We sell flying toys through toy and electronics shops, and buyers keep asking for one that fits a coat pocket. We need a small folding quadcopter, sold ready to fly with its hand transmitter.

1. Volume: 50,000 sets a year.
2. Size: open, at most 160 x 160 mm over the propeller circles. Folded, at most 90 x 85 x 40 mm with the propellers on. It folds by hand, with no loose parts.
3. Aircraft mass: 65 g at most with its battery. On a half-used battery it must still lift 1.3 times its weight.
4. Supply: 3.7 V nominal, about 12 W in hover, and 0.12 hours (about 7 minutes) of flight per charge.
5. Nothing may fold by itself in flight. It must survive a 1 m drop onto a wooden floor.
6. Customers change the flight battery without tools. It charges off the aircraft on our stocked USB lead, which ends in a BT2.0 two-pole socket.
7. It holds its height by itself. It should look like a camera drone, but carries no camera at this price; a white light at the front shows its heading.
8. Seen from above, no screws or wires. Our repair bench must be able to change one motor with a screwdriver.
9. Transmitter: at most 135 x 95 x 60 mm, two self-centring thumb controls, ten one-touch functions and an on/off control. It runs on AA cells (IEC LR6, up to 14.5 x 50.5 mm), reachable only with a tool. Range is 30 m in the 2.4 GHz band.
10. Works cost: 11 US dollars for the set.

We mould, print and assemble in house and have a toolroom. Regular suppliers cover sheet metal, machining, die casting, rubber, textiles, circuit boards, motors and cells.

---

## What 65 g and seven minutes demand

My mass budget is 17 g for the body, 13 g for the battery, 3.3 g for the board, 20.4 g for four arms with motors and propellers, and 2 g for screws and wire: 56 g. Each rotor hovers with 14 g, or 0.137 N.

A 54 mm propeller sweeps 2,290 mm². Ideal hover power is 0.69 W, so at half efficiency the shaft needs 1.4 W. At 17,100 rpm that is 0.78 mN·m.

At about 3.4 A from the sagging cell, 0.12 h takes 0.41 Ah. A 350 mAh cell is too small; 500 mAh leaves 18 %. I take a 20 x 38 x 9 mm pouch cell.

## Rotors: cost picks the motor, the pocket picks the propeller

| Choice | Taken | Rejected, and why |
|---|---|---|
| Motor | 7 x 20 mm coreless brushed, one transistor each | Brushless: 24 transistors instead of 4, and dearer motors, against an 11 dollar set |
| Drive | 54 mm propeller on the motor shaft | Geared 80 mm propeller, the most that 160 mm allows: about 97 mm long with the motors where these fold to, plus four gear pairs |
| Folding | Vertical hinges, front arms back and rear arms forward | Rigid frame: 142 mm wide, never 90 |
| Holding the arms | Spring leaf moulded into the body | Four steel springs: four more parts to buy and fit |
| Transmitter supply | Three AA cells | Two cells: 3.0 V when new, so a 3.0 V rail needs a step-up converter |

The motor turns 13,000 rpm/V and gives 0.735 mN·m/A. Hover needs 1.06 A for torque, about 1.2 A with brush friction. That leaves 1.2² x 0.75 = 1.1 W in the winding.

At 3.7 V and full throttle, cell, leads and warm winding leave about 1.58 V, or 20,600 rpm. Lift goes with speed squared: 56 x (20,600/17,100)² = 81 g.

## Four arms in one waist

The pivots stand 62.3 mm apart fore and aft, and each arm is 21 mm from pivot to motor. Folded through 135°, the pods lie end to end beside the body with about 4 mm between their screw lugs. A 25 mm arm would make the two lugs meet.

With the blades turned alongside, the folded aircraft measures about 80 x 73 mm.

## A hinge that thrust cannot fold

Lift acts parallel to a vertical hinge, so it is mainly rotor torque that tries to turn the arm: about 1.3 mN·m at full throttle. Each arm's ring turns on a 3.4 mm post with 0.1 mm of play, between two ribbed pads with 0.15 mm of end play.

A tapered leaf in the lower shell presses on notches in the ring. It is preloaded 0.3 mm at about 5 N/mm, or 1.5 N. A 70° flank holds the arm open, and a 12° ramp holds it folded. I estimate that the arm stays on its stop up to 6 mN·m and lets go at 17, which is 0.8 N at the motor. A knock from ahead therefore folds a front arm instead of loading it further.

The post is split between lower shell and upper frame. A 1.4 x 8 screw from below closes it, so one screw per corner makes the hinge, joins the body and can't be seen from above.

## Wires through a turning joint

Two 0.6 mm leads rise beside each motor, follow the hollow arm and pass round a sleeve outside the post. Folding winds 135° at 3.05 mm radius onto it, about 7 mm, and slack beside the flight board supplies that. Each pair ends in a keyed plug on the flight board, so a motor comes off without soldering.

## Battery bay and board

The battery door slides off over the tail after a thumb presses in its tongue. Its flanges overlap two rails by 1 mm, so a hard landing loads the rails and not the latch. The BT2.0 plug and its socket both hang on leads and are joined outside the bay, so pulling them apart doesn't load the board.

A tray over the cell carries the 22 x 54.5 x 0.8 mm flight board: controller, inertial sensor, barometer under foam for height hold, radio and motor transistors. The white lamp belongs there too but isn't in the model yet; its place and supply must be settled before release. A 31 mm wire is a quarter wave at 2.4 GHz.

## The transmitter is built round its cells

Three AA cells side by side need a bay 44.8 mm wide, under the circuit board. Two bought stick modules with centring springs stand 62.6 mm apart. Eight face keys and two shoulder keys give the ten functions, and a slider switches the power. Ten 2.2 mm screws hold the board, the shells and the cell cover.

## Materials and processes

At 50,000 sets, every plastic piece repays a mould.

| Pieces | Material, process | What it asks of the shape |
|---|---|---|
| Lower shell, upper frame, canopy, door, tray | ABS, injection moulded | Walls about 1 mm, drafted ribs and posts; body seam at the arms' own seam |
| Arm tops, arm bottoms | ABS, moulded with slides | One top fits all four corners; bottoms are handed by notches and wire lane |
| Propellers | PP, moulded | Two hands; a tough blade that bends in a strike |
| Bezel | ABS, moulded | One slide behind its rim |
| Lens, power button | Clear PC, moulded | Light passes through both |
| Transmitter shells, cover, caps, keys, slider | ABS, moulded | Flanges trap the keys and slider; no screws in them |
| Boards | FR4, reflowed; parts with legs soldered afterwards | Flat, with screw holes |
| Barometer foam | Open-cell foam, die-cut | Plain block |

Motors, cells, connectors, switches, stick modules, contacts and screws are bought. The motor can sits on narrow crush flats, 0.05 mm tight, between a lip and a ledge.

## Assembly and repair

Tray into lower shell, board onto tray, then each finished arm onto its post and its plug into the board. The nose bezel drops in; the frame with the power button closes over it and takes the pivot screws. Canopy, propellers, battery and door follow.

To change a motor, the bench slides off the battery door, which covers the rear canopy screws, and pulls the propeller. It then removes four canopy and four pivot screws, lifts off canopy and frame, takes the arm out and opens it with one more.

## Check against the brief

| Target | Verdict |
|---|---|
| 50,000 a year | Met: moulded, reflowed, die-cut and bought parts only |
| Open 160 x 160 mm | Met: about 142 x 142 |
| Folded 90 x 85 x 40 mm, by hand | Met: about 80 x 73 x 35, blades turned alongside |
| 65 g | Met on the budget: 56 g; to be weighed |
| Lift 1.3 times weight | 81/56 = 1.45 by calculation; to be tested |
| 3.7 V, 12 W, 0.12 h | One 3.7 V cell; power and time to be tested, 82 % of the charge used |
| Stays open in flight | 6 against 1.3 mN·m, estimated; to be tested |
| 1 m drop | To be tested |
| Battery without tools, BT2.0 lead | Met |
| Height hold | Sensor fitted; to be tested with firmware |
| Camera look, white light | Look met, with a dummy lens; white light not met yet: its lamp is still to be added, and its brightness through the lens tested |
| No screws or wires from above; motor change | Met |
| Transmitter 135 x 95 x 60 mm | Met: about 120 x 84 x 52 |
| Controls; AA cells behind a tool | Met: two sticks, ten keys, slider; screwed cover |
| 30 m range | To be tested |
| 11 dollars | Not shown: bought parts, moulding and assembly are still to be priced; brushed motors, moulded springs and the shared arm top serve it |

Weak spots, not all of them settled:

- The hinge play lets an arm rock about 1° each way, 0.4 mm at the motor.
- The ABS leaves are always preloaded and will creep, so holding torque needs checking after storage. If it nears 1.3 mN·m, the leaf needs more preload or thickness.
- The firmware's limit of 4 x 2.2 = 8.8 A sits just under the battery connector's 9 A. That firmware isn't part of this design, and the limit's error has yet to be worked out; if that can take the current past 9 A, the limit must be lowered.
- On a full cell a motor draws about 1.9 A against its 1.7 A rating. This stays open: the firmware must cap it at 1.7 A, which still allows the 1.65 A that lifts 81 g, or the motor's maker must allow 1.9 A.
- The 0.05 mm motor grip needs close mould control.

design.py (build123d, millimetres) builds the pieces and their assembly, and ends with product, the parts list, where each made piece names the folder of its shop programs. Its other words: bodies: what moves as one, the first standing still; joins: how the copies of a body hold; joints: a tree, each at 0 in the pose drawn; after: joints that move first; holds_by: the pair that keeps a setting, or hand, or load; stops: copies that meet at the end of a range; followers: pushed along until they touch; cables: drawn only; order: each copy with the way it comes from, and how far; show: about six seconds of the product at work; comes_out: pulls right out; beside: lies by the product; limbs: a latch, tab or flap that bends as part of its piece; yearly: how many are made in a year; spec: the ratings, loads, sizes and flows of such a product; drives: what moves each axis; balances: it walks, flies, swims or balances. Part 1 of 3:

FILE: design.py
"""Folding mini quadcopter with its hand transmitter. Nose toward -Y, its left side toward +X."""

from functools import cache
from itertools import accumulate
from math import atan2, cos, degrees, dist, hypot, pi, radians, sin, sqrt, tan

from build123d import *


WALL = 1.0
DRAFT = 1.5
FINE_DRAFT = 0.6
POST_DRAFT = 1
PLAY = 0.2
SEAM_Z = 20

# Hull outlines: height, half width, nose, tail
BELLY_Z = 8.5
LOWER_ROWS = [(BELLY_Z, 10.5, -31.5, 32.8), (9, 11.8, -33, 33.9), (10, 13.2, -34.8, 35), (12, 14.6, -37, 36), (15.5, 15.5, -39.2, 36.7), (SEAM_Z, 15.8, -40.3, 37)]
UPPER_ROWS = [LOWER_ROWS[-1], (38, 13.8, -40, 36.6)]
NOSE_START_Y = -8
NOSE_FULLNESS = 0.83
TAIL_R = 2.5
# Canopy: its seam (y, z), and the sections of its crown (y, half width, foot, top)
CANOPY_SEAM = [(-44, 31.6), (-40, 30.6), (-35, 29.2), (-28, 28.8), (-17, 29.6), (-5, 30.5), (6, 30.8), (18, 30.2), (30, 29.1), (40, 28.2)]
CROWN_ROWS = [(-43, 13, 26, 30.9), (-33, 14.4, 26.5, 33.1), (-23, 15.1, 27, 34.4), (-10, 15.2, 28, 35.3), (3, 15.1, 28.5, 35.6), (16, 15.2, 28, 35.2), (28, 15.3, 27.2, 34.1), (40, 15.4, 26, 32.4)]
CROWN_FULLNESS = 0.65
SPINE_HALF = 5
SPINE_DEPTH = 1.2
SPINE_FRONT_Y = -23.5

# Bezel and lens; depths run back from the bezel's rim. This model is sold without a camera: the lens is a dummy, and the white heading light shines through it.
BEZEL_AT = (0, -38.8, SEAM_Z)
BEZEL_TILT = 16
BEZEL_R = 11
BEZEL_SEAT = 1.6
BEZEL_NECK_R = 7.5
BEZEL_STEPS = [(10.4, 0.25), (9.5, 0.5), (8.4, 0.75), (7.4, 1.0), (6.4, 1.25)]
BEZEL_BEAD = (6.0, 5.5, 0.9)
LENS_R = 3.2
LENS_PUPIL_R = 2
LENS_DEPTH = 3.4
LENS_RISE = 0.8
LENS_FLANGE_R = 4
LENS_FLANGE = 1.4
LENS_PLAY = 0.06
BULKHEAD_Y = -36.1

# Shoulders: pivot, direction of the open arm, and the way it folds (+1 anticlockwise)
FRONT = (27.1, -30.3, -41, 1)
REAR = (27, 32, 35, -1)
FOLD = 135
SHOULDER_R = 5.6
SHOULDER_SPREAD = {FRONT: (3, 0), REAR: (0, 5)}
SHOULDER_REACH = {FRONT: 1, REAR: -0.1}
SHOULDER_EDGE = 0.5
SHOULDER_Z = 13.8
EAVE_Z = 25.3
RIDGE_Z = 26.4
ROOT_FILLETS = (4.5, 2.5)  # on the side that the arm folds to, and on the other
ROOT_FLARE = {FRONT: (14.9, 3.2, 6.5), REAR: (15.5, 1.4, 4.2)}  # where that other side meets the hull, and how it runs on into it: inward and along
FORK_Z = (16.6, 23.2)
POST_D = 3.4
POST_PLAY = 0.1
POST_JOINT_Z = 20.5
PAD_D = 5.2
PAD_RIB = (3.6, 0.9)  # reach and width of the crossed ribs that the ring turns on
END_PLAY = 0.15  # both ends together
STOP_WALL_START = 5
# Detent leaf, beside the folded arm: (along, across) from the pivot. It is drawn as moulded, before the ring presses it out.
# With the floor that it stands on it gives 5 N/mm, and lifts 0.9 at 22 MPa. At a friction of 0.3 the open arm stays on its stop up to 6 mN m
# (its rotor pushes with 1.3) and lets go at 17; the folded arm comes out with 20 mN m, or with 50 at twice that friction.
LEAF_HEAD = (1.1, 4)
LEAF_HEAD_R = 0.8
LEAF_PRELOAD = 0.3  # at both stops, where its head bears on a flank and pushes the arm home
LEAF_ROOT = 10.5
LEAF_INNER = 4.4
LEAF_T = (1.1, 1.9)  # at its head and at its root
LEAF_Z = (15, 18.5)
LEAF_LEAD_IN = 0.3  # for the ring, as the arm is set on its post
NOTCH_FLANKS = (70, 12)  # slopes against the ring's rim that hold the arm open and folded
NOTCH_RAMP_R = 4  # the flanks curve with the ring, so that their slope stays the same up to the rim
NOTCH_BACK = 55
NOTCH_FLOOR_R = 3.2

# Arms: the pivot is their origin, the motor stands on +X
ARM_L = 21
ARM_HALF = 2.8
ARM_Z = (17, 22.5)
RING_R = 4.3
ARM_EDGE = 0.4
ARM_WALL = 1.15
LEAD_LANE_R = (2.7, 3.4)  # between the sleeve round the post and the ring's wall
LEAD_SLOT = (72, 258, 1.3)  # from, to, depth: open for the leads over the whole fold
POD_BLEND_R = 2.5
ARM_RIB = (7, 15.5, 1.8, 0.5)
POD_R = 5.5
SLEEVE_Z = (27, 28.7)
SLEEVE_TOP_R = 4.1
SLEEVE_HOLE_R = 2.7
SLEEVE_WINDOW = (3, 23.5, 27.4)
SLEEVE_RECESS = (3.8, 23.1, 4.6)  # round each window, open at the top: width, sill, and its floor's distance from the motor's axis
SLEEVE_WINDOW_ANGLES = (45, 135, 225, 315)
POD_Z = 5.5
POD_CORE_R = (4.3, 5)
SHIELD_Z = (9.3, 16.6)
SHIELD_HALF = (2, 3.3)
SHIELD_R = 4.9
POD_SLOT = (1.9, 10.6, 18.2)
POD_WINDOW = (3.2, 10.6, 16)
DUCT_X = -6.4
DUCT_HALF = 1.8
DUCT_Z = (7.1, 8.5)
LUG_X = 6.9
LUG_D = (3.1, 3.7)
LUG_Z = (17.3, 24.4)
FOOT_OUTLINE = [(4.25, 6), (3.9, 0), (0.6, 0), (-1.4, 4.3), (-3.4, 6)]
FOOT_EYE = [(3.15, 5.4), (2.85, 1), (1.3, 1), (-0.8, 5.4)]
FOOT_T = 2.4
FOOT_EDGE = 0.35

# Motor: coreless 720, 7 x 20 with a 1 mm shaft
MOTOR_D = 7
MOTOR_Z = (7.5, 27.5)
MOTOR_OUTLET = (1.6, 1.2, 1.2)  # notch in its end cap for the leads: width, depth, height
MOTOR_GRIP_L = 2.8
MOTOR_GRIP = 0.05  # on four crush flats at each end; the lip and the ledge keep the can in
MOTOR_RELIEF = 0.2  # between the flats
SHAFT_D = 1
SHAFT_TOP_Z = 33
SHAFT_GRIP = 0.1  # on three crush flats
SHAFT_RELIEF = 0.1  # between the flats

# Propeller; blade stations are radius, chord, pitch angle, height, thickness
PROP_R = 27
HUB_R = 2
HUB_Z = (28.5, 35.3)
HUB_WAIST_Z = 31.2
HUB_STEM = (1.6, 29.2, 30)  # radius, and where it swells to the hub
HUB_DIMPLE = (1, 0.8)
BLADE_ROWS = [(1.2, 4.3, 43, 31.2, 1.1), (4, 5.5, 33, 31.1, 1.0), (8, 7.1, 25, 30.9, 0.95), (13, 8.1, 21, 30.7, 0.9), (18, 8, 19, 30.7, 0.9), (22, 6.8, 18, 30.7, 0.85), (25, 4.8, 17, 30.8, 0.85), (26.4, 2.9, 17, 30.9, 0.85), (PROP_R, 1.2, 17, 30.9, 0.75)]
BLADE_EDGE = 0.6
BLADE_CAMBER = 0.035
PROP_STOWED = {FRONT: 24, REAR: -2}
PROP_ANGLES = {"front left": 43, "front right": -49, "rear right": 47, "rear left": 1}

# Tapping screws 1.4
SCREW_D = 1.4
PILOT_D = 1.1
CLEAR_D = 1.6
HEAD_ROOM_D = 3
BOSS_D = 3.2
PIVOT_SCREW = 8
LONG_SCREW = 6
SHORT_SCREW = 4
PIVOT_SEAT_Z = 16
TOWERS = [(8, -30), (-8, -30), (10.3, 32.2), (-10.3, 32.2)]
TOWER_Z = (23.3, 24.5)
TOWER_D = 5.2
LOCATOR_X = (13.4, 14.6)
CANOPY_TAB_X = (11.9, 13.5)
CANOPY_TAB_Z = 29.4
LOCATOR_Y = (-3, 9)

# Battery bay for a 902035 pouch cell, with its door and tray
CELL = (20, 38, 9)
CELL_AT = (0, -1.5, 10.7)
CELL_STOP_Z = (11.5, 15.6)  # lower edges of the walls in front of it and behind it
BAY_HALF = 10.5
BAY_Y = (-24.5, 29.4)
RAIL_Z = 10
RAIL_FRONT_Y = -16
RAIL_LAP = 1
DOOR_T = 1.1
DOOR_RIB_X = 7
DOOR_TRAVEL = 65
LATCH_HALF = 4.5
LATCH_NOSE_HALF = 3
LATCH_T = 1.3
LATCH_ROOT_Y = -15.5
LATCH_WINDOW_Y = (-28, -25.8)
LATCH_BAR_Z = (7.3, 8.4)
LATCH_BITE = 0.7
LATCH_FLANK = 55
LATCH_SWING = 5.3
THUMB_RIDGES = (4, 1.8, 0.6)  # count, pitch, height
TRAY_Y = (-24.5, 28.2)
TRAY_Z = (11.3, 20.1)
TRAY_EAR_HALF = 3.5
TRAY_SCREWS = [(0, -30.2, 13.6), (0, 32, 15.6)]
# The cell's plug and the aircraft's socket both hang on leads. They are joined outside and then laid behind the cell.
BATTERY_SOCKET = (5.9, 4.5, 6)  # BT2.0, two 1 mm pins at 2.0 pitch
BATTERY_PLUG_HEAD = 5
BATTERY_PITCH = 2
PLUG_NEST_Y = 25.6
PLUG_NEST_X = 2.5
LEAD_HOLE_AT = (6.6, 21.5)

# Flight board and what stands on it
BOARD_Z = 24.4
BOARD_T = 0.8
BOARD_HALF = 11
BOARD_Y = (-21, 27, 33.5)
BOARD_TAIL_HALF = 4.5
BOARD_SCREWS = [(8.7, -8), (-8.7, -8), (8.7, 9), (-8.7, 9)]
BOARD_RESTS = [(7.4, -18.5), (-7.4, -18.5), (7.4, 25.6), (-7.4, 25.6)]
BATTERY_PADS = [(8.7, 21.8), (5.9, 21.8)]  # plus, minus
FRONT_SOCKET = (7.4, -20.4, -90)  # the mouth of the left one, and the way it faces
REAR_SOCKET = (10.4, 15, 0)
MOTOR_SOCKET = (4.2, 4.5, 1.4)  # Molex Pico-EZmate 78171, 1.2 pitch
MOTOR_PITCH = 1.2
PLUG_GRIP = 0.04
BOARD_CORNER_R = 1
ANTENNA_AT = (-9.3, -3.6)
ANTENNA = (5, 72)  # height of its bend, and the way it points
ANTENNA_L = 31
ANTENNA_D = 0.8
MOTOR_LEAD_D = 0.6  # AWG 30
BATTERY_LEAD_D = 1.2  # AWG 24
BAROMETER_AT = (7, 0.5)
FOAM = (6, 7, 4)
FOAM_CORNER_R = 0.5
BUTTON_D = 4
BUTTON_FLANGE = 0.8
BUTTON_Z = 25.4
BUTTON_Y = (34.5, 35.5, 37.5)  # its flange stands 0.3 off the wall
BUTTON_TRAVEL = 0.3

# Transmitter, in its own frame: lying on its back, sticks on the X axis. Outlines are right halves, from the front edge round to the waist.
TX_PLACE = Location((134, -33, 0), 20)
TX_WALL = 1.8
TX_SEAM_Z = 20.5
TX_FACE_Z = 34.5
TX_RIM = [(0, 27.6), (13.8, 25.6), (21.4, 27.2), (29.9, 27.4), (36.8, 24.8), (42.4, 18.5), (48.6, 8.5), (53.4, -2.5), (57.5, -15.5), (59.6, -27), (59.5, -39), (56.5, -48.8), (49, -55.3), (42, -52.7), (33.6, -45.5), (25, -40.2), (14, -39.7), (0, -39.7)]
TX_FACE = [(0, 24.4), (12.8, 22.8), (20.5, 24), (28, 23.8), (33.5, 21.4), (38, 16), (43, 7), (46, -4), (48, -14.5), (48.5, -22), (48, -28), (46.5, -32), (43.5, -34), (39, -33.8), (32, -32.3), (24, -31.2), (13, -31), (0, -31)]
TX_BACK = [(0, 23), (12.8, 21.6), (20, 22.6), (27, 22.4), (32, 20), (36.5, 15), (42, 6), (46, -4), (49.5, -16), (51.5, -26), (51.5, -36), (50, -42.5), (46.5, -45.5), (41, -43.5), (33, -38.8), (24, -36), (13, -35.8), (0, -35.8)]
TX_BROW = [(0, 6.4), (6.8, 9.2), (10, 12.5), (14.5, 18.2), (20.4, 23), (28, 27)]
TX_PANEL = [(0, 3.6), (3.2, 4.2), (6.2, 5.8), (9.3, 6.1), (11.7, 4.3), (12.4, 1), (12.6, -4.5), (14.4, -10.4), (18.4, -15.3), (23.4, -19), (25.4, -22.4), (24.2, -25.6), (21, -26.8), (18, -25.3), (13, -20.8), (7, -17.3), (0, -16.3)]
TX_ARCH = [(8, -15), (20.5, -25.3), (16, -29.3)]
TX_GRIP_SEAM = [(60, -15.8), (51, -16.6), (47, -20.6), (43.9, -28.5), (40.2, -36.8), (34.5, -44.5), (30, -49)]
TX_GRAIN_PATCH = [(52.5, -18), (55.5, -19), (57.5, -28), (57.3, -39), (54.5, -47.5), (49, -52.5), (43, -50.3), (38.3, -45), (41.5, -37.8), (45.4, -29), (48.4, -21.5)]
TX_RELIEF = 0.4
TX_GROOVE = 0.6
TX_DISC = ((0, 13.4), 9, 12)  # its middle, its diameter and that of its ring
TX_GRAIN = (1.8, 0.5, 0.15)  # pitch, width and depth of the grips' crossed grooves
STICK_AT = (31.3, -1)
MOUND = [(18.3, -8), (17.8, -3), (16.9, 0), (15, 3.2), (12.4, 5.5)]
STICK_OPENING = (20.2, 7)
STICK_PIVOT_Z = 30
STICK_SWING = 22
STICK_DOME_R = 12.6
STICK_HEM_Z = 3.4
STICK_STEM_D = 7.5
STICK_SHAFT = (4, 15)
STICK_GRIP = 0.1  # on three crush flats
STICK_RELIEF = 0.2  # between the flats
STICK_POT_X = 8.7
STICK_LEGS = (5, 6.3)
THUMB_D = 15.5
THUMB_Z = (17.5, 21.5)
THUMB_DISH = (4.4, 0.8)
THUMB_RIBS = 24
KEY_ROW = [(8.3, 2), (8.3, -7.5), (13.1, -16.3), (21.2, -22.6)]
KEY_D = 6
KEY_PROUD = 2
KEY_PLAY = 0.3
KEY_TRAVEL = 0.3
KEY_SWITCH_H = 12  # 6 x 6 tactile switch
LAMP_AT = (0, -10)
SLIDER_AT = (0, -23.9)
SLIDER = (16.5, 7, 0.8)  # length, width, and how far it stands over the face
SLIDER_GRIP = (5.6, 5, 2)
SLIDER_RIBS = (5, 13)  # grooves in its hollow, and degrees between them
SLIDER_RECESS = (22, 8.2)
SLIDER_TRAVEL = 2
SLIDER_BOSS = 4.6
SLIDER_FLANGE = 1.2
SLIDER_KNOB = (2, 9.7)
SHOULDER_KEY_X = 26
SHOULDER_KEY = (11, 4.6)
SHOULDER_KEY_Y = (23.5, 24.7, 28.2)
TX_BOARD_Z = 21.3  # legs of 3.5 through the board end 1 above the roof of the cells' bay
TX_BOARD_T = 1.2
TX_BOARD = [(31.5, 22.5), (31.5, 10.5), (43, 8), (43, -22), (38, -29)]
TX_BOARD_SCREWS = [(36, -21), (-36, -21), (14, 18.5), (-14, 18.5)]
TX_BOARD_RESTS = [(0, -15.5), (19, -12), (-19, -12), (0, 7)]
TX_SHELL_SCREWS = [(47.5, -36), (-47.5, -36), (36.5, 15), (-36.5, 15)]
TX_SHELL_SEAT_Z = (21, 22.8)
TX_LOCATORS = [((53.4, -2.5), 20), ((14, -39.7), -90), ((56.5, -48.8), -28)]
TX_ANTENNA_AT = (-29, 14.5)
TX_ANTENNA = (6, 0)
TX_SUPPLY_PADS = [(40, -14), (-40.5, -16)]  # plus, minus
TX_LEAD_D = 1
TX_SCREW = (2.2, 6.5)
TX_PILOT_D = 1.8
TX_CLEAR_D = 2.5
TX_HEAD_ROOM_D = 4.6
TX_BOSS_D = 4.6
TX_PILOT_L = 6.5
# Bay for three AA cells (IEC LR6, 14.5 x 50.5 at most)
AA = (14.3, 50.3)
AA_PITCH = 14.8
AA_BAY_AT = (0, -10.2, 9.1)
AA_BAY = (57.6, 44.8, 16.7)
AA_WALL = 1.3
COVER_CUP_D = 7
COVER_T = 1.5
COVER_SCREW_X = 34.5
COVER_SEAT_Z = (2, 3.5)
COVER_BOSS_Z = 10.5
CONTACT = (1.1, 12.6, 14.6)
CONTACT_T = 0.4
CONTACT_SPRING = (0.6, 4.2, 1.8, 2.5)  # wire, radius at foot and tip, turns
CONTACT_PRELOAD = 0.3  # as drawn; the spring is 5 long when free and presses the shortest cell with 3 N
TAB_Z = 18.7
TAB_FENCE = (1.2, 3.5)  # a wall this far inboard of the plus tab, and its half length

UP = (Align.CENTER, Align.CENTER, Align.MIN)
DOWN = (Align.CENTER, Align.CENTER, Align.MAX)
BEZEL_PLANE = Plane(BEZEL_AT, x_dir=(1, 0, 0), z_dir=(0, cos(radians(BEZEL_TILT)), sin(radians(BEZEL_TILT))))
CORNERS = {"front left": (FRONT, 1), "front right": (FRONT, -1), "rear right": (REAR, -1), "rear left": (REAR, 1)}


def polar(r, angle):
    return Vector(r * cos(radians(angle)), r * sin(radians(angle)))


def level(z):
    return Plane.XY.offset(z)


def pin(at, d, z0, z1, draft=FINE_DRAFT):
    """A round boss or core pin that is d across at z0 and narrows toward z1."""
    height = abs(z1 - z0)
    plane = Plane((at[0], at[1], z0), z_dir=(0, 0, z1 - z0))
    return Solid.make_cone(d / 2, d / 2 - height * tan(radians(draft)), height, plane) if draft else Solid.make_cylinder(d / 2, height, plane)


def crush_bore(at, d, grip, relief, flats, z0, z1):
    """A seat that clears a shaft of diameter d, but for a few narrow flats which the shaft crushes."""
    with BuildSketch() as outline:
        with Locations(at):
            Circle((d + relief) / 2)
            RegularPolygon((d - grip) / 2, flats, major_radius=False, rotation=180 / flats, mode=Mode.INTERSECT)
    return drafted(outline.sketch, z0, z1, 0)


def slab(x0, x1, y0, y1, z0, z1):
    return Solid.make_box(abs(x1 - x0), abs(y1 - y0), abs(z1 - z0), Plane((min(x0, x1), min(y0, y1), min(z0, z1))))


def drafted(sketch, z0, z1, draft=DRAFT):
    """A flat outline raised from z0 to z1, narrowing on the way."""
    with BuildPart() as solid:
        with BuildSketch():
            add(sketch)
        extrude(amount=abs(z1 - z0), taper=draft)
    raised = solid.part if solid.part.center().Z * (z1 - z0) > 0 else solid.part.mirror(Plane.XY)
    return raised.moved(Pos(0, 0, z0))


def rib(x0, x1, y0, y1, z0, z1, draft=FINE_DRAFT):
    """A block that has these sizes at z0 and narrows toward z1."""
    with BuildSketch() as base:
        with Locations(((x0 + x1) / 2, (y0 + y1) / 2)):
            Rectangle(abs(x1 - x0), abs(y1 - y0))
    return drafted(base.sketch, z0, z1, draft)


def across(points, half, radius=0):
    """A side outline of (y, z) points, drawn out to both sides of the middle."""
    with BuildPart() as solid:
        with BuildSketch(Plane.YZ) as outline:
            with BuildLine():
                Polyline(*points, close=True)
            make_face()
            if radius:
                fillet(outline.vertices(), radius)
        extrude(amount=half, both=True)
    return solid.part


def both_sides(shape):
    return [shape, shape.mirror(Plane.YZ)]


# ---------------------------------------------------------------- hull


def hull_outline(half, nose, tail, corner):
    with BuildSketch() as outline:
        with BuildLine():
            bow = NOSE_START_Y + NOSE_FULLNESS * (nose - NOSE_START_Y)
            for side in (1, -1):
                Bezier((0, nose), (side * NOSE_FULLNESS * half, nose), (side * half, bow), (side * half, NOSE_START_Y))
            FilletPolyline((half, NOSE_START_Y), (half, tail), (-half, tail), (-half, NOSE_START_Y), radius=corner)
        make_face()
    return outline.sketch


@cache
def hull(upper, inset=0.0):
    """The body above or below the main seam; with an inset, the room inside it."""
    rows = UPPER_ROWS if upper else LOWER_ROWS
    with BuildPart() as solid:
        for k, (z, half, nose, tail) in enumerate(rows):
            before, after = rows[max(k - 1, 0)], rows[min(k + 1, len(rows) - 1)]
            lean = 0 if upper or z == SEAM_Z else pi / 2 if k == 0 else atan2(after[1] - before[1], after[0] - before[0])
            step = inset * max(cos(lean), 0.2)
            with BuildSketch(level(z + inset * sin(lean))):
                add(hull_outline(half - step, nose + step, tail - step, TAIL_R - step))
        loft()
    return solid.part


@cache
def crown(drop=0.0):
    """All that lies under the canopy's crown, or under a surface this far below it."""
    with BuildPart() as solid:
        for y, half, foot, top in CROWN_ROWS:
            half, top = half - drop, top - drop
            with BuildSketch(Plane.XZ.offset(-y)):
                with BuildLine():
                    for side in (1, -1):
                        Bezier((0, top), (side * CROWN_FULLNESS * half, top), (side * half, foot + CROWN_FULLNESS * (top - foot)), (side * half, foot))
                    Polyline((half, foot), (half, SEAM_Z + 1), (-half, SEAM_Z + 1), (-half, foot))
                make_face()
        loft()
    return solid.part


@cache
def under_canopy_seam(lift=0.0, reach=1):
    with BuildPart() as solid:
        with BuildSketch(Plane.YZ):
            with BuildLine():
                seam = Spline(*[(y, z + lift) for y, z in CANOPY_SEAM])
                front, back = seam @ 0 - Vector(reach, 0), seam @ 1 + Vector(reach, 0)
                Polyline(seam @ 0, front, (front.X, 0), (back.X, 0), back, seam @ 1)
            make_face()
        extrude(amount=50, both=True)
    return solid.part


def spine(inset):
    """The sunk strip along the canopy; with an inset, the bulge that it leaves inside."""
    half = SPINE_HALF + inset
    with BuildSketch() as strip:
        with BuildLine():
            front = ThreePointArc((-half, SPINE_FRONT_Y + 1 - inset), (0, SPINE_FRONT_Y - inset), (half, SPINE_FRONT_Y + 1 - inset))
            Polyline(front @ 1, (half, 39), (-half, 39), front @ 0)
        make_face()
    return drafted(strip.sketch, 36.5, 29.5).cut(crown(SPINE_DEPTH + inset))


def shoulder_plane(shoulder, turn=0):
    """At a left pivot, with X along the open arm (or turned from it toward the fold) and Y on the side that the arm folds to."""
    x, y, angle, way = shoulder
    return Plane((x, y, 0), x_dir=polar(1, angle + way * turn), z_dir=(0, 0, way))


def at_shoulder(shoulder, along, beside, turn=0):
    return shoulder_plane(shoulder, turn).from_local_coords((along, beside, 0))


def at_pivots(feature, *sizes):
    """A feature of one shoulder, at all four."""
    return [copy for shoulder in (FRONT, REAR) for copy in both_sides(feature(shoulder, *sizes))]


def shoulder_shape(shoulder, points, turn=0):
    with BuildSketch() as shape:
        with BuildLine():
            Polyline(*[at_shoulder(shoulder, *p, turn) for p in points], close=True)
        make_face()
    return shape.sketch


@cache
def shoulder_outline(shoulder, inset=0.0):
    """A round-ended stub that flares into the hull on both sides."""
    x, y, angle, way = shoulder
    r, (spread, shut_spread), flank = SHOULDER_R - inset, SHOULDER_SPREAD[shoulder], LOWER_ROWS[-1][1] - 0.3 - inset
    centre = at_shoulder(shoulder, SHOULDER_REACH[shoulder], 0)
    open_start, shut_start = centre + polar(r, angle + way * (90 - spread)), centre + polar(r, angle - way * (90 - shut_spread))
    open_way, shut_way = polar(1, angle - way * spread), polar(1, angle + way * shut_spread)
    open_root = open_start - open_way * ((open_start.X - flank) / open_way.X)
    shut_flank, inward, along = ROOT_FLARE[shoulder]
    shut_root = shut_start - shut_way * ((shut_start.X - shut_flank + inset) / shut_way.X)
    flare_end, shut_end = open_root + Vector(-1.6, way * 6), shut_root - Vector(inward, way * along)
    with BuildSketch() as outline:
        with BuildLine():
            ThreePointArc(open_start, centre + polar(r, angle), shut_start)
            FilletPolyline(open_start, open_root, flare_end, radius=ROOT_FILLETS[0] + inset)
            FilletPolyline(shut_start, shut_root, shut_end, radius=ROOT_FILLETS[1] + inset)
            Polyline(flare_end, (10, flare_end.Y), (10, shut_end.Y), shut_end)
        make_face()
    return outline.sketch


def under_gable(shoulder, drop):
    x, y, angle, way = shoulder
    half, eave = 3 * SHOULDER_R, RIDGE_Z - 3 * (RIDGE_Z - EAVE_Z) - drop
    with BuildPart() as solid:
        with BuildSketch(Plane((x, y, 0), x_dir=polar(1, angle + 90), z_dir=polar(1, angle))):
            Polygon((-half, 0), (half, 0), (half, eave), (0, RIDGE_Z - drop), (-half, eave), align=None)
        extrude(amount=40, both=True)
    return solid.part


@cache
def shoulder_body(shoulder, upper, inset=0.0):
    with BuildPart() as solid:
        add(drafted(shoulder_outline(shoulder, inset), SEAM_Z, RIDGE_Z + 1 if upper else SHOULDER_Z + inset))
        if upper:
            add(under_gable(shoulder, inset), mode=Mode.INTERSECT)
        if not inset:
            flanks = [f for f in solid.faces() if abs(f.normal_at().Z) < 0.1]
            rim = [e for f in flanks for e in f.edges() if abs(e.tangent_at().Z) < 0.5 and abs(e.center().Z - SEAM_Z) > 1 and e.center().X > 11]
            fillet(rim, SHOULDER_EDGE)
    return solid.part


@cache
def half_body(upper, inset=0.0):
    with BuildPart() as solid:
        add(hull(upper, inset))
        add(at_pivots(shoulder_body, upper, inset))
    return solid.part


def fork_opening(shoulder, beside, z0, z1, margin=0.0):
    """The gap that the arm sweeps, from the open stop to a line this far beside the folded arm."""
    with BuildSketch() as gap:
        add(shoulder_shape(shoulder, [(0, -ARM_HALF - margin), (9, -ARM_HALF - margin), (9, 9), (0, 9)]))
        add(shoulder_shape(shoulder, [(0, beside), (16, beside), (16, 0), (9, -9), (0, -9)], FOLD))
    return drafted(gap.sketch, z0, z1, FINE_DRAFT)


def leaf_outline(shoulder, margin=0.0, length=16):
    """A tapered leaf with a round head."""
    (along, beside), (thin, thick) = LEAF_HEAD, LEAF_T
    inner, back, head = LEAF_INNER - margin, LEAF_INNER + margin, LEAF_HEAD_R + margin
    with BuildSketch() as outline:
        add(shoulder_shape(shoulder, [(along, inner), (length, inner), (length, back + thick), (min(LEAF_ROOT, length - 0.1), back + thick), (along, back + thin), (along - 0.8 * head, beside + 0.5 * head)], FOLD))
        with Locations(at_shoulder(shoulder, along, beside, FOLD)):
            Circle(head)
    return outline.sketch


def behind_bezel(depth):
    """All that lies in front of a plane this far behind the bezel's rim."""
    return BEZEL_PLANE.offset(depth).location * slab(-14, 14, -16, 16, -12, 0)


def neck_hole():
    return Solid.make_cone(BEZEL_NECK_R + 0.2, BEZEL_NECK_R + 0.1, 6, BEZEL_PLANE)


@cache
def make_canopy():
    with BuildPart() as room:
        add(hull(True, WALL))
        add(crown(WALL), mode=Mode.INTERSECT)
        add(spine(WALL), mode=Mode.SUBTRACT)
    with BuildPart() as canopy:
        add(hull(True))
        add(crown(), mode=Mode.INTERSECT)
        add(under_canopy_seam(), mode=Mode.SUBTRACT)
        add(spine(0), mode=Mode.SUBTRACT)
        add(room.part, mode=Mode.SUBTRACT)
        add([pin(at, BOSS_D + 0.2, 34, TOWER_Z[1]) & crown(WALL / 2) for at in TOWERS])  # screw bosses
        add([pin(at, PILOT_D, TOWER_Z[1], TOWER_Z[0] + LONG_SCREW + 0.7, 0) for at in TOWERS], mode=Mode.SUBTRACT)
        add([tab for y in LOCATOR_Y for tab in both_sides(rib(*CANOPY_TAB_X, y - 0.5, y + 0.5, 35, CANOPY_TAB_Z) & crown(WALL / 2))])  # tabs inside the frame's rim
    return canopy.part


@cache
def make_upper_frame():
    with BuildPart() as frame:
        add(half_body(True))
        add(under_canopy_seam(), mode=Mode.INTERSECT)
        add(half_body(True, WALL).cut(rib(-14, 14, -45, BULKHEAD_Y, 35, SEAM_Z - 1)), mode=Mode.SUBTRACT)
        add([behind_bezel(BEZEL_SEAT), neck_hole()], mode=Mode.SUBTRACT)
        add(at_pivots(fork_opening, ARM_HALF, SEAM_Z - 1, FORK_Z[1]), mode=Mode.SUBTRACT)
        add(at_pivots(fold_stop) + at_pivots(upper_post))
        add(at_pivots(pin, PILOT_D, POST_JOINT_Z, EAVE_Z - 0.4, 0), mode=Mode.SUBTRACT)
        add(button_hole(), mode=Mode.SUBTRACT)
    return frame.part


def button_hole(length=4):
    return Solid.make_cylinder(BUTTON_D / 2 + PLAY, length, Plane((0, BUTTON_Y[1] - 0.3, BUTTON_Z), z_dir=(0, 1, 0)))


def pivot_post(shoulder, foot, seat, pad_d):
    """A pad with crossed ribs from the shell to the ring's face, and half of the post beyond it."""
    reach, width = PAD_RIB
    way = 1 if seat < POST_JOINT_Z else -1
    tip = POST_JOINT_Z - way * 0.3
    with BuildPart() as post:
        add(pin(shoulder, pad_d, foot, seat, POST_DRAFT))
        add([Location(shoulder[:2], shoulder[2] + turn) * rib(-reach, reach, -width / 2 - 0.03, width / 2 + 0.03, foot, seat) for turn in (0, 90)])
        add([pin(shoulder, POST_D, seat, tip), pin(shoulder, POST_D - 0.1, tip, POST_JOINT_Z, 35)])
    return post.part


def upper_post(shoulder):
    return pivot_post(shoulder, RIDGE_Z, ARM_Z[1] + END_PLAY / 2, PAD_D - 0.4) & under_gable(shoulder, WALL / 2)


def lower_post(shoulder):
    return pivot_post(shoulder, SHOULDER_Z + WALL / 2, ARM_Z[0] - END_PLAY / 2, PAD_D)


def screw_well(at, mouth, seat, through, d=HEAD_ROOM_D, hole=CLEAR_D, draft=0):
    """A cored well for a screw's head, with the clearance hole beyond its seat."""
    return pin(at, d + round(2 * abs(seat - mouth) * tan(radians(FINE_DRAFT)), 1), mouth, seat).fuse(pin(at, hole, seat, through, draft))


def fold_stop(shoulder):
    """The wall inside the fork that the folded arm meets."""
    near, far = ARM_HALF - 0.07, ARM_HALF + WALL + 0.07
    wall = shoulder_shape(shoulder, [(STOP_WALL_START, near), (15, near), (15, far), (STOP_WALL_START, far)], FOLD) & shoulder_outline(shoulder, 0.2)
    return drafted(wall, RIDGE_Z, FORK_Z[0] + PLAY, FINE_DRAFT) & under_gable(shoulder, WALL / 2)


def door_opening(margin, z0, z1):
    """The mouth of the bay, which runs out at the tail."""
    with BuildSketch() as outline:
        with Locations((0, BAY_Y[0] + margin)):
            RectangleRounded(2 * (BAY_HALF - margin), DOOR_TRAVEL, 1 - margin, align=(Align.CENTER, Align.MIN))
    return drafted(outline.sketch, z0, z1, 0)


def chin(top):
    """The lower end of the tail, which belongs to the door."""
    return slab(-20, 20, BAY_Y[1], 45, 0, top)


def detent_leaf(shoulder):
    """The leaf stands free over a window in the floor, and is tied to the floor at its root."""
    leaf = leaf_outline(shoulder) & shoulder_outline(shoulder, WALL / 2)
    root = leaf - leaf_outline(shoulder, 0.3, LEAF_ROOT)
    with BuildPart() as spring:
        add(drafted(leaf, *LEAF_Z, FINE_DRAFT))
        chamfer(spring.faces().sort_by(Axis.Z)[-1].edges(), LEAF_LEAD_IN)
        add(drafted(root, LEAF_Z[0], SHOULDER_Z + WALL / 2, 0))
    return spring.part


def leaf_window(shoulder, margin, z0, z1):
    return drafted(leaf_outline(shoulder, margin, LEAF_ROOT) & shoulder_outline(shoulder, WALL + 0.05), z0, z1, 0)


@cache
def under_belly():
    return slab(-20, 20, -45, 45, 0, SEAM_Z - 1).cut(hull(False, WALL / 2))


def locator(y):
    with BuildPart() as tab:
        add(rib(LOCATOR_X[0], LOWER_ROWS[-1][1] - 0.4, y - 0.55, y + 0.55, BELLY_Z, SEAM_Z - 1.5).cut(under_belly()))
        add(rib(LOCATOR_X[0] + 0.15, LOCATOR_X[1], y - 0.42, y + 0.42, SEAM_Z - 2, SEAM_Z + 1.2))
    return tab.part


@cache
def make_lower_shell():
    groove, nose = BAY_HALF + RAIL_LAP + PLAY, LATCH_NOSE_HALF + 0.3
    with BuildPart() as shell:
        add(half_body(False))
        add(half_body(False, WALL).cut(behind_bezel(BEZEL_SEAT + WALL), chin(TRAY_Z[0] + WALL)), mode=Mode.SUBTRACT)
        add([behind_bezel(BEZEL_SEAT), neck_hole()], mode=Mode.SUBTRACT)
        add(at_pivots(fork_opening, ARM_HALF + WALL + PLAY + 0.1, SEAM_Z + 1, FORK_Z[0]), mode=Mode.SUBTRACT)
        add(at_pivots(leaf_window, 0.3, SHOULDER_Z - 1, LEAF_Z[0]), mode=Mode.SUBTRACT)
        add(at_pivots(lower_post) + at_pivots(detent_leaf))
        add([pin(at, TOWER_D, BELLY_Z, TOWER_Z[1]).cut(under_belly()) for at in TOWERS])  # towers for the canopy screws
        add([pin(at, BOSS_D + 0.2, at[2] - SHORT_SCREW - WALL / 2, at[2], POST_DRAFT) for at in TRAY_SCREWS])
        add([tab for y in LOCATOR_Y for tab in both_sides(locator(y))])  # ribs that line up the frame
        add(both_sides(slab(BAY_HALF - 1, groove + 1, RAIL_FRONT_Y - 1, BAY_Y[1], BELLY_Z, RAIL_Z).cut(under_belly())))  # rails for the door
        add(at_pivots(screw_well, SHOULDER_Z, PIVOT_SEAT_Z, POST_JOINT_Z, HEAD_ROOM_D, CLEAR_D, FINE_DRAFT) + [screw_well(at, BELLY_Z - 0.5, *TOWER_Z) for at in TOWERS], mode=Mode.SUBTRACT)
        add([pin(at, PILOT_D, at[2], at[2] + WALL - SHORT_SCREW - 0.6, 0) for at in TRAY_SCREWS], mode=Mode.SUBTRACT)
        add([door_opening(0, BELLY_Z - 1, TRAY_Z[0]), chin(TRAY_Z[0]), slab(-groove, groove, RAIL_FRONT_Y - 0.5, BAY_Y[1] + 1, RAIL_Z, TRAY_Z[0])], mode=Mode.SUBTRACT)
        with BuildSketch(level(BELLY_Z)):  # a low boss with a bar that the door's tooth catches behind
            with Locations((0, BAY_Y[0])):
                RectangleRounded(2 * (nose + WALL + 0.2), BAY_Y[0] - LATCH_WINDOW_Y[0] + WALL + 0.2, 1, align=(Align.CENTER, Align.MAX))
        extrude(amount=LATCH_BAR_Z[0] - BELLY_Z, taper=5)
        add([slab(-nose, nose, *LATCH_WINDOW_Y, 0, RAIL_Z), slab(-nose, nose, LATCH_WINDOW_Y[1], BAY_Y[0], LATCH_BAR_Z[1], RAIL_Z)], mode=Mode.SUBTRACT)
    return shell.part


def latch_outline():
    """The door's spring tongue from the side: thumb ridges, and a tooth with a steep flank and a long lead-in. Pressed right in, it still passes under the cell."""
    floor_z, bar_z, (count, pitch, ridge) = BELLY_Z + WALL, LATCH_BAR_Z[1], THUMB_RIDGES
    tip, catch, run = LATCH_WINDOW_Y[0] + 0.1, LATCH_WINDOW_Y[1], 1 / tan(radians(LATCH_FLANK))
    tooth = [(tip, floor_z), (tip, BELLY_Z + 0.1), (catch - LATCH_BITE * run - 0.3, bar_z - LATCH_BITE), (catch - LATCH_BITE * run, bar_z - LATCH_BITE), (catch + (BELLY_Z - bar_z) * run, BELLY_Z)]
    ridges = [(BAY_Y[0] + 1 + k * pitch + along, BELLY_Z - out) for k in range(count) for along, out in ((0, 0), (0.1, ridge), (0.7, ridge), (1.2, 0))]
    return tooth + ridges + [(LATCH_ROOT_Y + 2, BELLY_Z), (LATCH_ROOT_Y + 2, BELLY_Z + DOOR_T), (LATCH_ROOT_Y + 1, BELLY_Z + LATCH_T), (BAY_Y[0], BELLY_Z + LATCH_T)]


def door_rib(x, y0, y1):
    """A rib with a ramp at each end, so that it slides in under what lies in the bay."""
    foot, top = BELLY_Z + WALL / 2, CELL_AT[2]
    return across([(y0, foot), (y1, foot), (y1 - 2, top), (y0 + 3, top)], WALL / 2).moved(Pos(x, 0, 0))


@cache
def make_battery_door():
    """A thumb presses the ridged tongue in with 3 to 4 N and slides the door off over the tail. Its flanges run on the shell's rails, which bear the cell in a hard landing."""
    edge, top, cell_front = BAY_HALF - PLAY, TRAY_Z[0] - PLAY, CELL_AT[1] - CELL[1] / 2
    with BuildPart() as door:
        add(hull(False))
        add(hull(False, DOOR_T).cut(*both_sides(slab(edge - WALL, 20, BAY_Y[1], BAY_Y[1] + WALL, 0, SEAM_Z))), mode=Mode.SUBTRACT)
        add(door_opening(PLAY, BELLY_Z - 1, top).fuse(chin(top)), mode=Mode.INTERSECT)
        add(both_sides(slab(edge - WALL, edge, RAIL_FRONT_Y, BAY_Y[1] + WALL / 2, BELLY_Z + WALL / 2, top)))
        with BuildSketch(level(RAIL_Z + PLAY / 2)):  # flanges, with a lead-in
            Polygon((edge - 0.5, RAIL_FRONT_Y), (edge + 0.4, RAIL_FRONT_Y), (BAY_HALF + RAIL_LAP, RAIL_FRONT_Y + 2), (BAY_HALF + RAIL_LAP, BAY_Y[1] + WALL / 2), (edge - 0.5, BAY_Y[1] + WALL / 2), align=None)
            mirror(about=Plane.YZ)
        extrude(amount=top - RAIL_Z - PLAY / 2, dir=(0, 0, 1))
        add(slab(-LATCH_HALF - 1, LATCH_HALF + 1, BAY_Y[0], LATCH_ROOT_Y, BELLY_Z - 1, top), mode=Mode.SUBTRACT)
        add(across(latch_outline(), LATCH_HALF))
        add(both_sides(slab(LATCH_NOSE_HALF, LATCH_HALF, LATCH_WINDOW_Y[0], BAY_Y[0] + PLAY, 0, top)), mode=Mode.SUBTRACT)
        add(both_sides(door_rib(DOOR_RIB_X, cell_front - 1, cell_front + CELL[1] + 1)))  # the cell lies on these ribs
        add(both_sides(door_rib(PLUG_NEST_X, PLUG_NEST_Y - 6, PLUG_NEST_Y + 5)))  # and its plug on these
    return door.part


def tray_body(inset):
    with BuildSketch() as outline:
        with Locations((0, sum(TRAY_Y) / 2)):
            RectangleRounded(2 * (BAY_HALF + WALL - inset), TRAY_Y[1] - TRAY_Y[0] + 2 * (WALL - inset), 1.5 - inset)
    return drafted(outline.sketch, TRAY_Z[0], TRAY_Z[1] + WALL - inset, 1)


@cache
def make_battery_tray():
    front, rear, roof = CELL_AT[1] - CELL[1] / 2 - PLAY, CELL_AT[1] + CELL[1] / 2 + PLAY, TRAY_Z[1] + 0.2
    wide, nest, nest_top = BAY_HALF + 0.3, PLUG_NEST_Y - BATTERY_SOCKET[1] / 2 - 0.3, CELL_AT[2] + BATTERY_SOCKET[0] + 0.3
    with BuildPart() as tray:
        add(tray_body(0))
        for (x, y, z), root, way in zip(TRAY_SCREWS, TRAY_Y, (-1, 1)):
            with BuildSketch(level(z)) as ear:
                Polygon((-TRAY_EAR_HALF, root), (TRAY_EAR_HALF, root), (TRAY_EAR_HALF, y + way * 2), (-TRAY_EAR_HALF, y + way * 2), align=None)
                fillet(ear.vertices().group_by(Axis.Y)[-1 if way > 0 else 0], 2)
                with Locations((x, y)):
                    Circle(CLEAR_D / 2, mode=Mode.SUBTRACT)
            extrude(amount=WALL, dir=(0, 0, 1))
        add(tray_body(WALL), mode=Mode.SUBTRACT)
        add([rib(-wide, wide, front - WALL - 0.1, front, roof, CELL_STOP_Z[0]), rib(-wide, wide, rear, rear + WALL, roof, CELL_STOP_Z[1])])  # flat stops for both ends of the cell
        for x in (PLUG_NEST_X, -PLUG_NEST_X):  # an open nest for the joined plug and socket
            add([rib(x - 0.5, x + 0.5, nest - 1, TRAY_Y[1] + 0.3, roof, nest_top), rib(x - 0.55, x + 0.55, nest - 1.4, nest, roof, TRAY_Z[0] + 1.5)])
        add([pin(at, BOSS_D, TRAY_Z[1] + WALL / 2, BOARD_Z) for at in BOARD_SCREWS] + [pin(at, 1.6, TRAY_Z[1] + WALL / 2, BOARD_Z) for at in BOARD_RESTS])
        add([pin(at, PILOT_D, BOARD_Z, TRAY_Z[1] + 0.6, 0) for at in BOARD_SCREWS], mode=Mode.SUBTRACT)
        with BuildSketch(level(TRAY_Z[1] - 0.1)):
            with Locations(LEAD_HOLE_AT):  # the socket is fed through here on its leads
                RectangleRounded(BATTERY_SOCKET[0] + 2 * PLAY, BATTERY_SOCKET[1] + 2 * PLAY, 0.3)
            with Locations(CELL_AT[:2]):
                with GridLocations(0, 8.5, 1, 4):  # vents
                    SlotOverall(13, 6)
        extrude(amount=2, mode=Mode.SUBTRACT)
    return tray.part


def bezel_profile():
    points, depth = [(BEZEL_R, BEZEL_SEAT - 0.05), (BEZEL_R, 0.2), (BEZEL_R - 0.2, 0)], 0
    for r, step in BEZEL_STEPS:
        points += [(r, depth), (r - 0.1, step)]
        depth = step
    outer, inner, crest = BEZEL_BEAD
    seat, back, neck = LENS_DEPTH + 0.7, BEZEL_SEAT + WALL + 0.1 + WALL, BEZEL_NECK_R
    points += [(outer + 0.1, depth), (outer, crest), (inner, crest), (LENS_R + 0.05, LENS_DEPTH), (LENS_R + 0.05, seat)]
    points += [(LENS_FLANGE_R + LENS_PLAY / 2, seat), (LENS_FLANGE_R + LENS_PLAY / 2, seat + LENS_FLANGE - 0.3), (LENS_FLANGE_R + 0.3, seat + LENS_FLANGE), (LENS_FLANGE_R + WALL, seat + LENS_FLANGE)]
    return points + [(LENS_FLANGE_R + WALL, 3), (neck - WALL, 2.2), (neck - WALL, back), (neck, back), (neck, BEZEL_SEAT - 0.05)]


def turned(points):
    """A solid of revolution about Z from (radius, height) points."""
    with BuildPart() as solid:
        with BuildSketch(Plane.XZ):
            with BuildLine():
                Polyline(*points, close=True)
            make_face()
        revolve(axis=Axis.Z)
    return solid.part


@cache
def make_bezel():
    """Z runs back along the line of sight; +Y points down."""
    with BuildPart() as bezel:
        add(turned(bezel_profile()))
        with BuildSketch(level(BEZEL_SEAT + WALL + 0.1)):  # half flange behind the lower shell's nose
            Circle(BEZEL_NECK_R + 1.2)
            Circle(BEZEL_NECK_R - 0.5, mode=Mode.SUBTRACT)
            with Locations((0, 2)):
                Rectangle(20, 10, align=(Align.CENTER, Align.MIN), mode=Mode.INTERSECT)
        extrude(amount=WALL)
    return bezel.part


@cache
def make_lens():
    seat = LENS_DEPTH + 0.7
    with BuildPart() as lens:
        with BuildSketch(Plane.XZ):
            with BuildLine():
                dome = TangentArc((0, LENS_DEPTH - LENS_RISE), (LENS_PUPIL_R, LENS_DEPTH - 0.3), tangent=(1, 0))
                ring = ThreePointArc(dome @ 1, ((LENS_PUPIL_R + LENS_R) / 2, LENS_DEPTH - 0.45), (LENS_R, LENS_DEPTH))
                Polyline(ring @ 1, (LENS_R, seat), (LENS_FLANGE_R, seat), (LENS_FLANGE_R, seat + LENS_FLANGE), (LENS_R - 0.4, seat + LENS_FLANGE), (LENS_R - 0.8, seat + 0.3), (0, seat + 0.3), dome @ 0)
            make_face()
        revolve(axis=Axis.Z)
    return lens.part


@cache
def make_power_button():
    flange, tip = BUTTON_Y[1] - BUTTON_Y[0], BUTTON_Y[2] - BUTTON_Y[0]
    with BuildPart() as button:
        Cylinder(BUTTON_D / 2 + BUTTON_FLANGE, flange, align=UP)
        Cylinder(BUTTON_D / 2, tip, align=UP)
        fillet(button.edges().sort_by(Axis.Z)[-1], 0.5)
    return button.part


# ---------------------------------------------------------------- arms

POD = (ARM_L, 0)
LUG = (ARM_L + LUG_X, 0)


def beam_outline():
    """The ring, and the beam that blends into the pod."""
    with BuildSketch() as outline:
        Circle(RING_R)
        Rectangle(ARM_L, 2 * ARM_HALF, align=(Align.MIN, Align.CENTER))
        with Locations(POD):
            Circle(POD_R - 0.25)
        fillet([v for v in outline.vertices() if ARM_L / 2 < v.X < ARM_L and abs(v.Y) > 1], POD_BLEND_R)
    return outline.sketch


def beam_room(z):
    with BuildSketch() as outline:
        Rectangle(ARM_L, 2 * (ARM_HALF - ARM_WALL), align=(Align.MIN, Align.CENTER))
        Circle(LEAD_LANE_R[0] + 0.1, mode=Mode.SUBTRACT)
    return drafted(outline.sketch, SEAM_Z, z)


def lead_lane(way, margin=0.0):
    """The leads' way through the ring: outside the sleeve, on the side away from the fold, and out through the slot. Folding winds them onto the sleeve."""
    first, last, depth = LEAD_SLOT
    with BuildSketch() as lane:
        Circle(LEAD_LANE_R[1] + margin)
        Polygon((0, 0), polar(8, way * 10), polar(8, way * first), align=None, mode=Mode.SUBTRACT)
        Polygon((0, 0), *(polar(8, way * (first + (last - first) * k / 3)) for k in range(4)), align=None)
        Circle(LEAD_LANE_R[0] - margin, mode=Mode.SUBTRACT)
    return drafted(lane.sketch, SEAM_Z, SEAM_Z - depth, 0)


def notch(way, turn, slope, side):
    """The notch that the leaf's head sits in with the arm turned this far. The flank on this side of it holds, and the other stands off."""
    along, beside = LEAF_HEAD
    seat = Vector(along, beside + LEAF_PRELOAD).rotate(Axis.Z, FOLD - turn)
    holding, back = (seat.normalized().rotate(Axis.Z, lean) for lean in (-side * slope, side * NOTCH_BACK))
    up_holding, up_back = holding.rotate(Axis.Z, side * 90), back.rotate(Axis.Z, -side * 90)
    touch = seat - holding * LEAF_HEAD_R
    apex = touch - up_holding * ((LEAF_HEAD_R + 0.15 + (touch - seat).dot(back)) / up_holding.dot(back))
    with BuildSketch() as outline:
        with BuildLine():
            ramp = JernArc(touch, up_holding, NOTCH_RAMP_R, side * 55)
            Polyline(touch, apex, apex + up_back * 3, (ramp @ 1) * 1.3, ramp @ 1)
        make_face()
        Circle(NOTCH_FLOOR_R, mode=Mode.SUBTRACT)
    return drafted(outline.sketch if way > 0 else outline.sketch.mirror(Plane.XZ), ARM_Z[0], SEAM_Z - LEAD_SLOT[2], 0)


def pivot_bore(mouth, lead_in):
    return [pin((0, 0), POST_D + POST_PLAY, SEAM_Z, mouth, 0), pin((0, 0), POST_D + POST_PLAY + 0.6, mouth, lead_in, 45)]


def lug(d, z):
    with BuildSketch() as outline:
        with Locations(LUG):
            Circle(d / 2)
            Rectangle(2.6, d - 1, align=(Align.MAX, Align.CENTER))
    with BuildPart() as boss:
        add(drafted(outline.sketch, SEAM_Z, z, 1))
        if z > SEAM_Z:
            fillet(boss.faces().sort_by(Axis.Z)[-1].edges(), 0.3)
    return boss.part


def pod_cone(r0, z0, r1, z1):
    return Solid.make_cone(r0, r1, z1 - z0, Plane((ARM_L, 0, z0)))

def pod_opening(angle, width, z0, z1, radius, floor=2.5):
    """A window through the pod's wall, or a recess in it, widening outward."""
    way = polar(1, angle)
    with BuildPart() as opening:
        with BuildSketch(Plane(Vector(ARM_L, 0, (z0 + z1) / 2) + way * floor, x_dir=polar(1, angle + 90), z_dir=way)):
            RectangleRounded(width, z1 - z0, radius)
        with BuildSketch(Plane(Vector(ARM_L, 0, (z0 + z1) / 2) + way * (POD_R + 0.2), x_dir=polar(1, angle + 90), z_dir=way)):
            RectangleRounded(width + 0.2, z1 - z0 + 0.2, radius + 0.1)
        loft()
    return opening.part


def along_arm(points, half, radius=0):
    """A side outline of (x from the motor, z) points, drawn out to both sides of the arm."""
    return across(points, half, radius).moved(Location((ARM_L, 0, 0), (0, 0, -90)))


def sleeve_bore():
    """The motor's upper seat: a relief, a lead-in, and the flats that grip the can."""
    r, grip, top = MOTOR_D / 2, (MOTOR_D - MOTOR_GRIP) / 2, MOTOR_Z[1]
    mouth = turned([(0, SEAM_Z), (r + 0.45, SEAM_Z), (r + 0.35, top - MOTOR_GRIP_L - 0.8), (grip - 0.1, top - MOTOR_GRIP_L + 0.2), (0, top - MOTOR_GRIP_L + 0.2)])
    return mouth.moved(Pos(*POD)).fuse(crush_bore(POD, MOTOR_D, MOTOR_GRIP, MOTOR_RELIEF, 4, SEAM_Z, top))


@cache
def make_arm_top():
    with BuildPart() as arm:
        add(drafted(beam_outline(), SEAM_Z, ARM_Z[1]))
        fillet(arm.faces().sort_by(Axis.Z)[-1].edges(), ARM_EDGE)
        with BuildSketch(level(ARM_Z[1])):
            with Locations(((ARM_RIB[0] + ARM_RIB[1]) / 2, 0)):
                SlotOverall(ARM_RIB[1] - ARM_RIB[0], ARM_RIB[2])
        extrude(amount=ARM_RIB[3], taper=30)
        add(along_arm([(-POD_R - 1.3, ARM_Z[1]), (-4, ARM_Z[1]), (-4, ARM_Z[1] + 1.7)], ARM_HALF - 0.6))
        add([pod_cone(POD_R, SEAM_Z, POD_R - 0.12, SLEEVE_Z[0]), pod_cone(POD_R - 0.12, SLEEVE_Z[0], SLEEVE_TOP_R, SLEEVE_Z[1])])
        add(lug(LUG_D[0], LUG_Z[1]))
        add(beam_room(ARM_Z[1] - ARM_WALL), mode=Mode.SUBTRACT)
        add([sleeve_bore(), pin(POD, 2 * SLEEVE_HOLE_R, MOTOR_Z[1], SLEEVE_Z[1], 0)], mode=Mode.SUBTRACT)
        add([pod_opening(angle, *SLEEVE_WINDOW, 0.8) for angle in SLEEVE_WINDOW_ANGLES], mode=Mode.SUBTRACT)
        add([pod_opening(angle, *SLEEVE_RECESS[:2], SLEEVE_Z[1] + 1, 1.1, SLEEVE_RECESS[2]) for angle in SLEEVE_WINDOW_ANGLES], mode=Mode.SUBTRACT)
        add(pivot_bore(ARM_Z[1], ARM_Z[1] - 0.3), mode=Mode.SUBTRACT)
        add(pin(LUG, PILOT_D, SEAM_Z, LUG_Z[1] - 0.6, 0), mode=Mode.SUBTRACT)
    return arm.part


def pod_bore():
    """The motor's lower seat: a lead-in, a relief, the flats that grip its end cap, and a ledge."""
    r, grip, ledge = MOTOR_D / 2, (MOTOR_D - MOTOR_GRIP) / 2, MOTOR_Z[0] - PLAY
    top = ledge + MOTOR_GRIP_L - 0.8
    bore = turned([(0, SEAM_Z), (r + 0.45, SEAM_Z), (r + 0.25, SEAM_Z - 0.5), (r + 0.13, top + 0.8), (grip - 0.1, top - 0.2), (r - 0.4, ledge), (r - 0.5, POD_Z + WALL), (0, POD_Z + WALL)])
    return bore.moved(Pos(*POD)).fuse(crush_bore(POD, MOTOR_D, MOTOR_GRIP, MOTOR_RELIEF, 4, SEAM_Z, ledge))


def lead_duct():
    back, half = DUCT_X + WALL, DUCT_HALF - WALL + 0.05
    side = [(-2, DUCT_Z[0] + 0.2), (-2, SEAM_Z), (back - 0.1, SEAM_Z), (back + 0.1, DUCT_Z[1] + 0.6), (-3.4, DUCT_Z[0] + 0.7)]
    return along_arm(side, 3) & rib(0, 30, -half, half, SEAM_Z, POD_Z)


def foot():
    with BuildPart() as blade:
        add(along_arm(FOOT_OUTLINE, FOOT_T, 0.5))
        add(rib(0, 30, -FOOT_T / 2, FOOT_T / 2, POD_Z + 1, -1, 1), mode=Mode.INTERSECT)
        cheeks = blade.faces().sort_by(Axis.Y)
        fillet(cheeks[0].edges() + cheeks[-1].edges(), FOOT_EDGE)
    return blade.part


def arm_bottom(way):
    """The lower half of an arm that folds anticlockwise (way 1) or clockwise (-1)."""
    shield = [(-SHIELD_HALF[0], SHIELD_Z[0]), (SHIELD_HALF[0], SHIELD_Z[0]), (SHIELD_HALF[1], SHIELD_Z[1]), (8, SHIELD_Z[1]), (8, SEAM_Z + 3), (-8, SEAM_Z + 3), (-8, SHIELD_Z[1]), (-SHIELD_HALF[1], SHIELD_Z[1])]
    with BuildPart() as arm:
        add(drafted(beam_outline(), SEAM_Z, ARM_Z[0]))
        fillet(arm.faces().sort_by(Axis.Z)[0].edges(), ARM_EDGE)
        add(pod_cone(POD_CORE_R[0], POD_Z, POD_CORE_R[1], SEAM_Z))
        fillet(arm.edges().sort_by(Axis.Z)[0], 0.8)
        add(pod_cone(SHIELD_R, SHIELD_Z[0] - 1, POD_R, SEAM_Z) & along_arm(shield, 8, 1))
        add(rib(ARM_L + DUCT_X - 0.1, ARM_L - 3, -DUCT_HALF, DUCT_HALF, ARM_Z[0] + 0.5, DUCT_Z[0]) & along_arm([(-3, DUCT_Z[0] - 0.6), (-3, SEAM_Z), (DUCT_X - 1, SEAM_Z), (DUCT_X - 1, DUCT_Z[1] + 0.6)], 3))
        add(lug(LUG_D[1], LUG_Z[0]))
        add(foot())
        add(along_arm(FOOT_EYE, 3, 0.4), mode=Mode.SUBTRACT)
        add(beam_room(ARM_Z[0] + ARM_WALL), mode=Mode.SUBTRACT)
        add([pod_bore(), lead_duct()], mode=Mode.SUBTRACT)
        add([pod_opening(90, *POD_SLOT, 0.5), pod_opening(270, *POD_SLOT, 0.5), pod_opening(0, *POD_WINDOW, 0.6)], mode=Mode.SUBTRACT)
        add(pivot_bore(ARM_Z[0], ARM_Z[0] + 0.3), mode=Mode.SUBTRACT)
        add(pin(LUG, CLEAR_D, SEAM_Z, LUG_Z[0], 0), mode=Mode.SUBTRACT)
        add(lead_lane(way), mode=Mode.SUBTRACT)
        add([notch(way, 0, NOTCH_FLANKS[0], -1), notch(way, FOLD, NOTCH_FLANKS[1], 1)], mode=Mode.SUBTRACT)
    return arm.part


@cache
def make_arm_bottom_a():
    return arm_bottom(1)


@cache
def make_arm_bottom_b():
    return arm_bottom(-1)


def blade_plane(r, pitch, z, way):
    """Across the blade on +X, with its X along the chord toward the leading edge."""
    return Plane((r, 0, z), x_dir=(0, way * cos(radians(pitch)), sin(radians(pitch))), z_dir=(way, 0, 0))


def propeller(way):
    """Two cambered blades on a domed hub; way 1 lifts when it turns anticlockwise."""
    with BuildPart() as blade:
        for r, chord, pitch, z, thick in BLADE_ROWS:
            with BuildSketch(blade_plane(r, pitch, z, way)):
                with BuildLine():
                    edge = Vector(sin(radians(pitch)), cos(radians(pitch))) * (BLADE_EDGE / 2)
                    lead, trail = Vector(chord / 2, 0), Vector(-chord / 2, 0)
                    for face in (1, -1):
                        Spline(lead + edge * face, (0, BLADE_CAMBER * chord + face * thick / 2), trail + edge * face)
                    Line(lead + edge, lead - edge)
                    Line(trail + edge, trail - edge)
                make_face()
        loft()
    with BuildPart() as prop:
        add(Solid.make_cone(HUB_R + 0.05, HUB_R - 0.05, HUB_Z[1] - HUB_WAIST_Z, level(HUB_WAIST_Z)))
        fillet(prop.edges().sort_by(Axis.Z)[-1], 1.3)
        stem, neck, swell = HUB_STEM
        add(turned([(0, HUB_Z[0]), (stem - 0.05, HUB_Z[0]), (stem, neck), (HUB_R, swell), (HUB_R + 0.05, HUB_WAIST_Z), (0, HUB_WAIST_Z)]))
        add(pin((0, 0), HUB_DIMPLE[0], HUB_Z[1], HUB_Z[1] - HUB_DIMPLE[1], 5), mode=Mode.SUBTRACT)
        add([blade.part, blade.part.rotate(Axis.Z, 180)])
        add([crush_bore((0, 0), SHAFT_D, SHAFT_GRIP, SHAFT_RELIEF, 3, HUB_Z[0], SHAFT_TOP_Z), pin((0, 0), SHAFT_D + 0.6, HUB_Z[0], HUB_Z[0] + 0.7, 30)], mode=Mode.SUBTRACT)  # it seats on the shaft's tip
    return prop.part


@cache
def make_propeller_ccw():
    return propeller(1)


@cache
def make_propeller_cw():
    return propeller(-1)


# ---------------------------------------------------------------- bought parts and flight board


def make_motor():
    with BuildPart() as motor:
        with Locations((0, 0, MOTOR_Z[0])):
            Cylinder(MOTOR_D / 2, MOTOR_Z[1] - MOTOR_Z[0], align=UP)
        chamfer(motor.edges().filter_by(GeomType.CIRCLE), 0.15)
        with Locations((0, 0, MOTOR_Z[1])):
            Cylinder(1.3, 0.5, align=UP)
        width, depth, height = MOTOR_OUTLET
        add(slab(-MOTOR_D / 2, depth - MOTOR_D / 2, -width / 2, width / 2, MOTOR_Z[0], MOTOR_Z[0] + height), mode=Mode.SUBTRACT)
        add(pin((0, 0), SHAFT_D + 0.03, MOTOR_Z[1] + 1, MOTOR_Z[0] + 1.5, 0), mode=Mode.SUBTRACT)
    return motor.part


def make_motor_shaft():
    with BuildPart() as shaft:
        add(pin((0, 0), SHAFT_D, MOTOR_Z[0] + 1.5, SHAFT_TOP_Z, 0))
        chamfer(shaft.edges().sort_by(Axis.Z)[-1], 0.15)
    return shaft.part


def make_screw(d, length):
    """A pan head tapping screw with a cross recess."""
    head_r, head_h = 0.95 * d, 0.83 * d
    with BuildPart() as screw:
        Cylinder(head_r, head_h, align=UP)
        fillet(screw.edges().sort_by(Axis.Z)[-1], 0.35 * d)
        add(turned([(0, 0), (d / 2, 0), (d / 2, 0.8 * d - length), (0.1 * d, -length), (0, -length)]))
        with Locations((0, 0, head_h)):
            Box(1.1 * d, 0.25 * d, 0.5 * d, align=DOWN, mode=Mode.SUBTRACT)
            Box(0.25 * d, 1.1 * d, 0.5 * d, align=DOWN, mode=Mode.SUBTRACT)
    return screw.part


def make_battery():
    with BuildPart() as cell:
        Box(*CELL, align=UP)
        fillet(cell.edges().filter_by(Axis.Y), 2)
        chamfer(cell.faces().filter_by(Axis.Y).edges(), 0.6)
    return cell.part
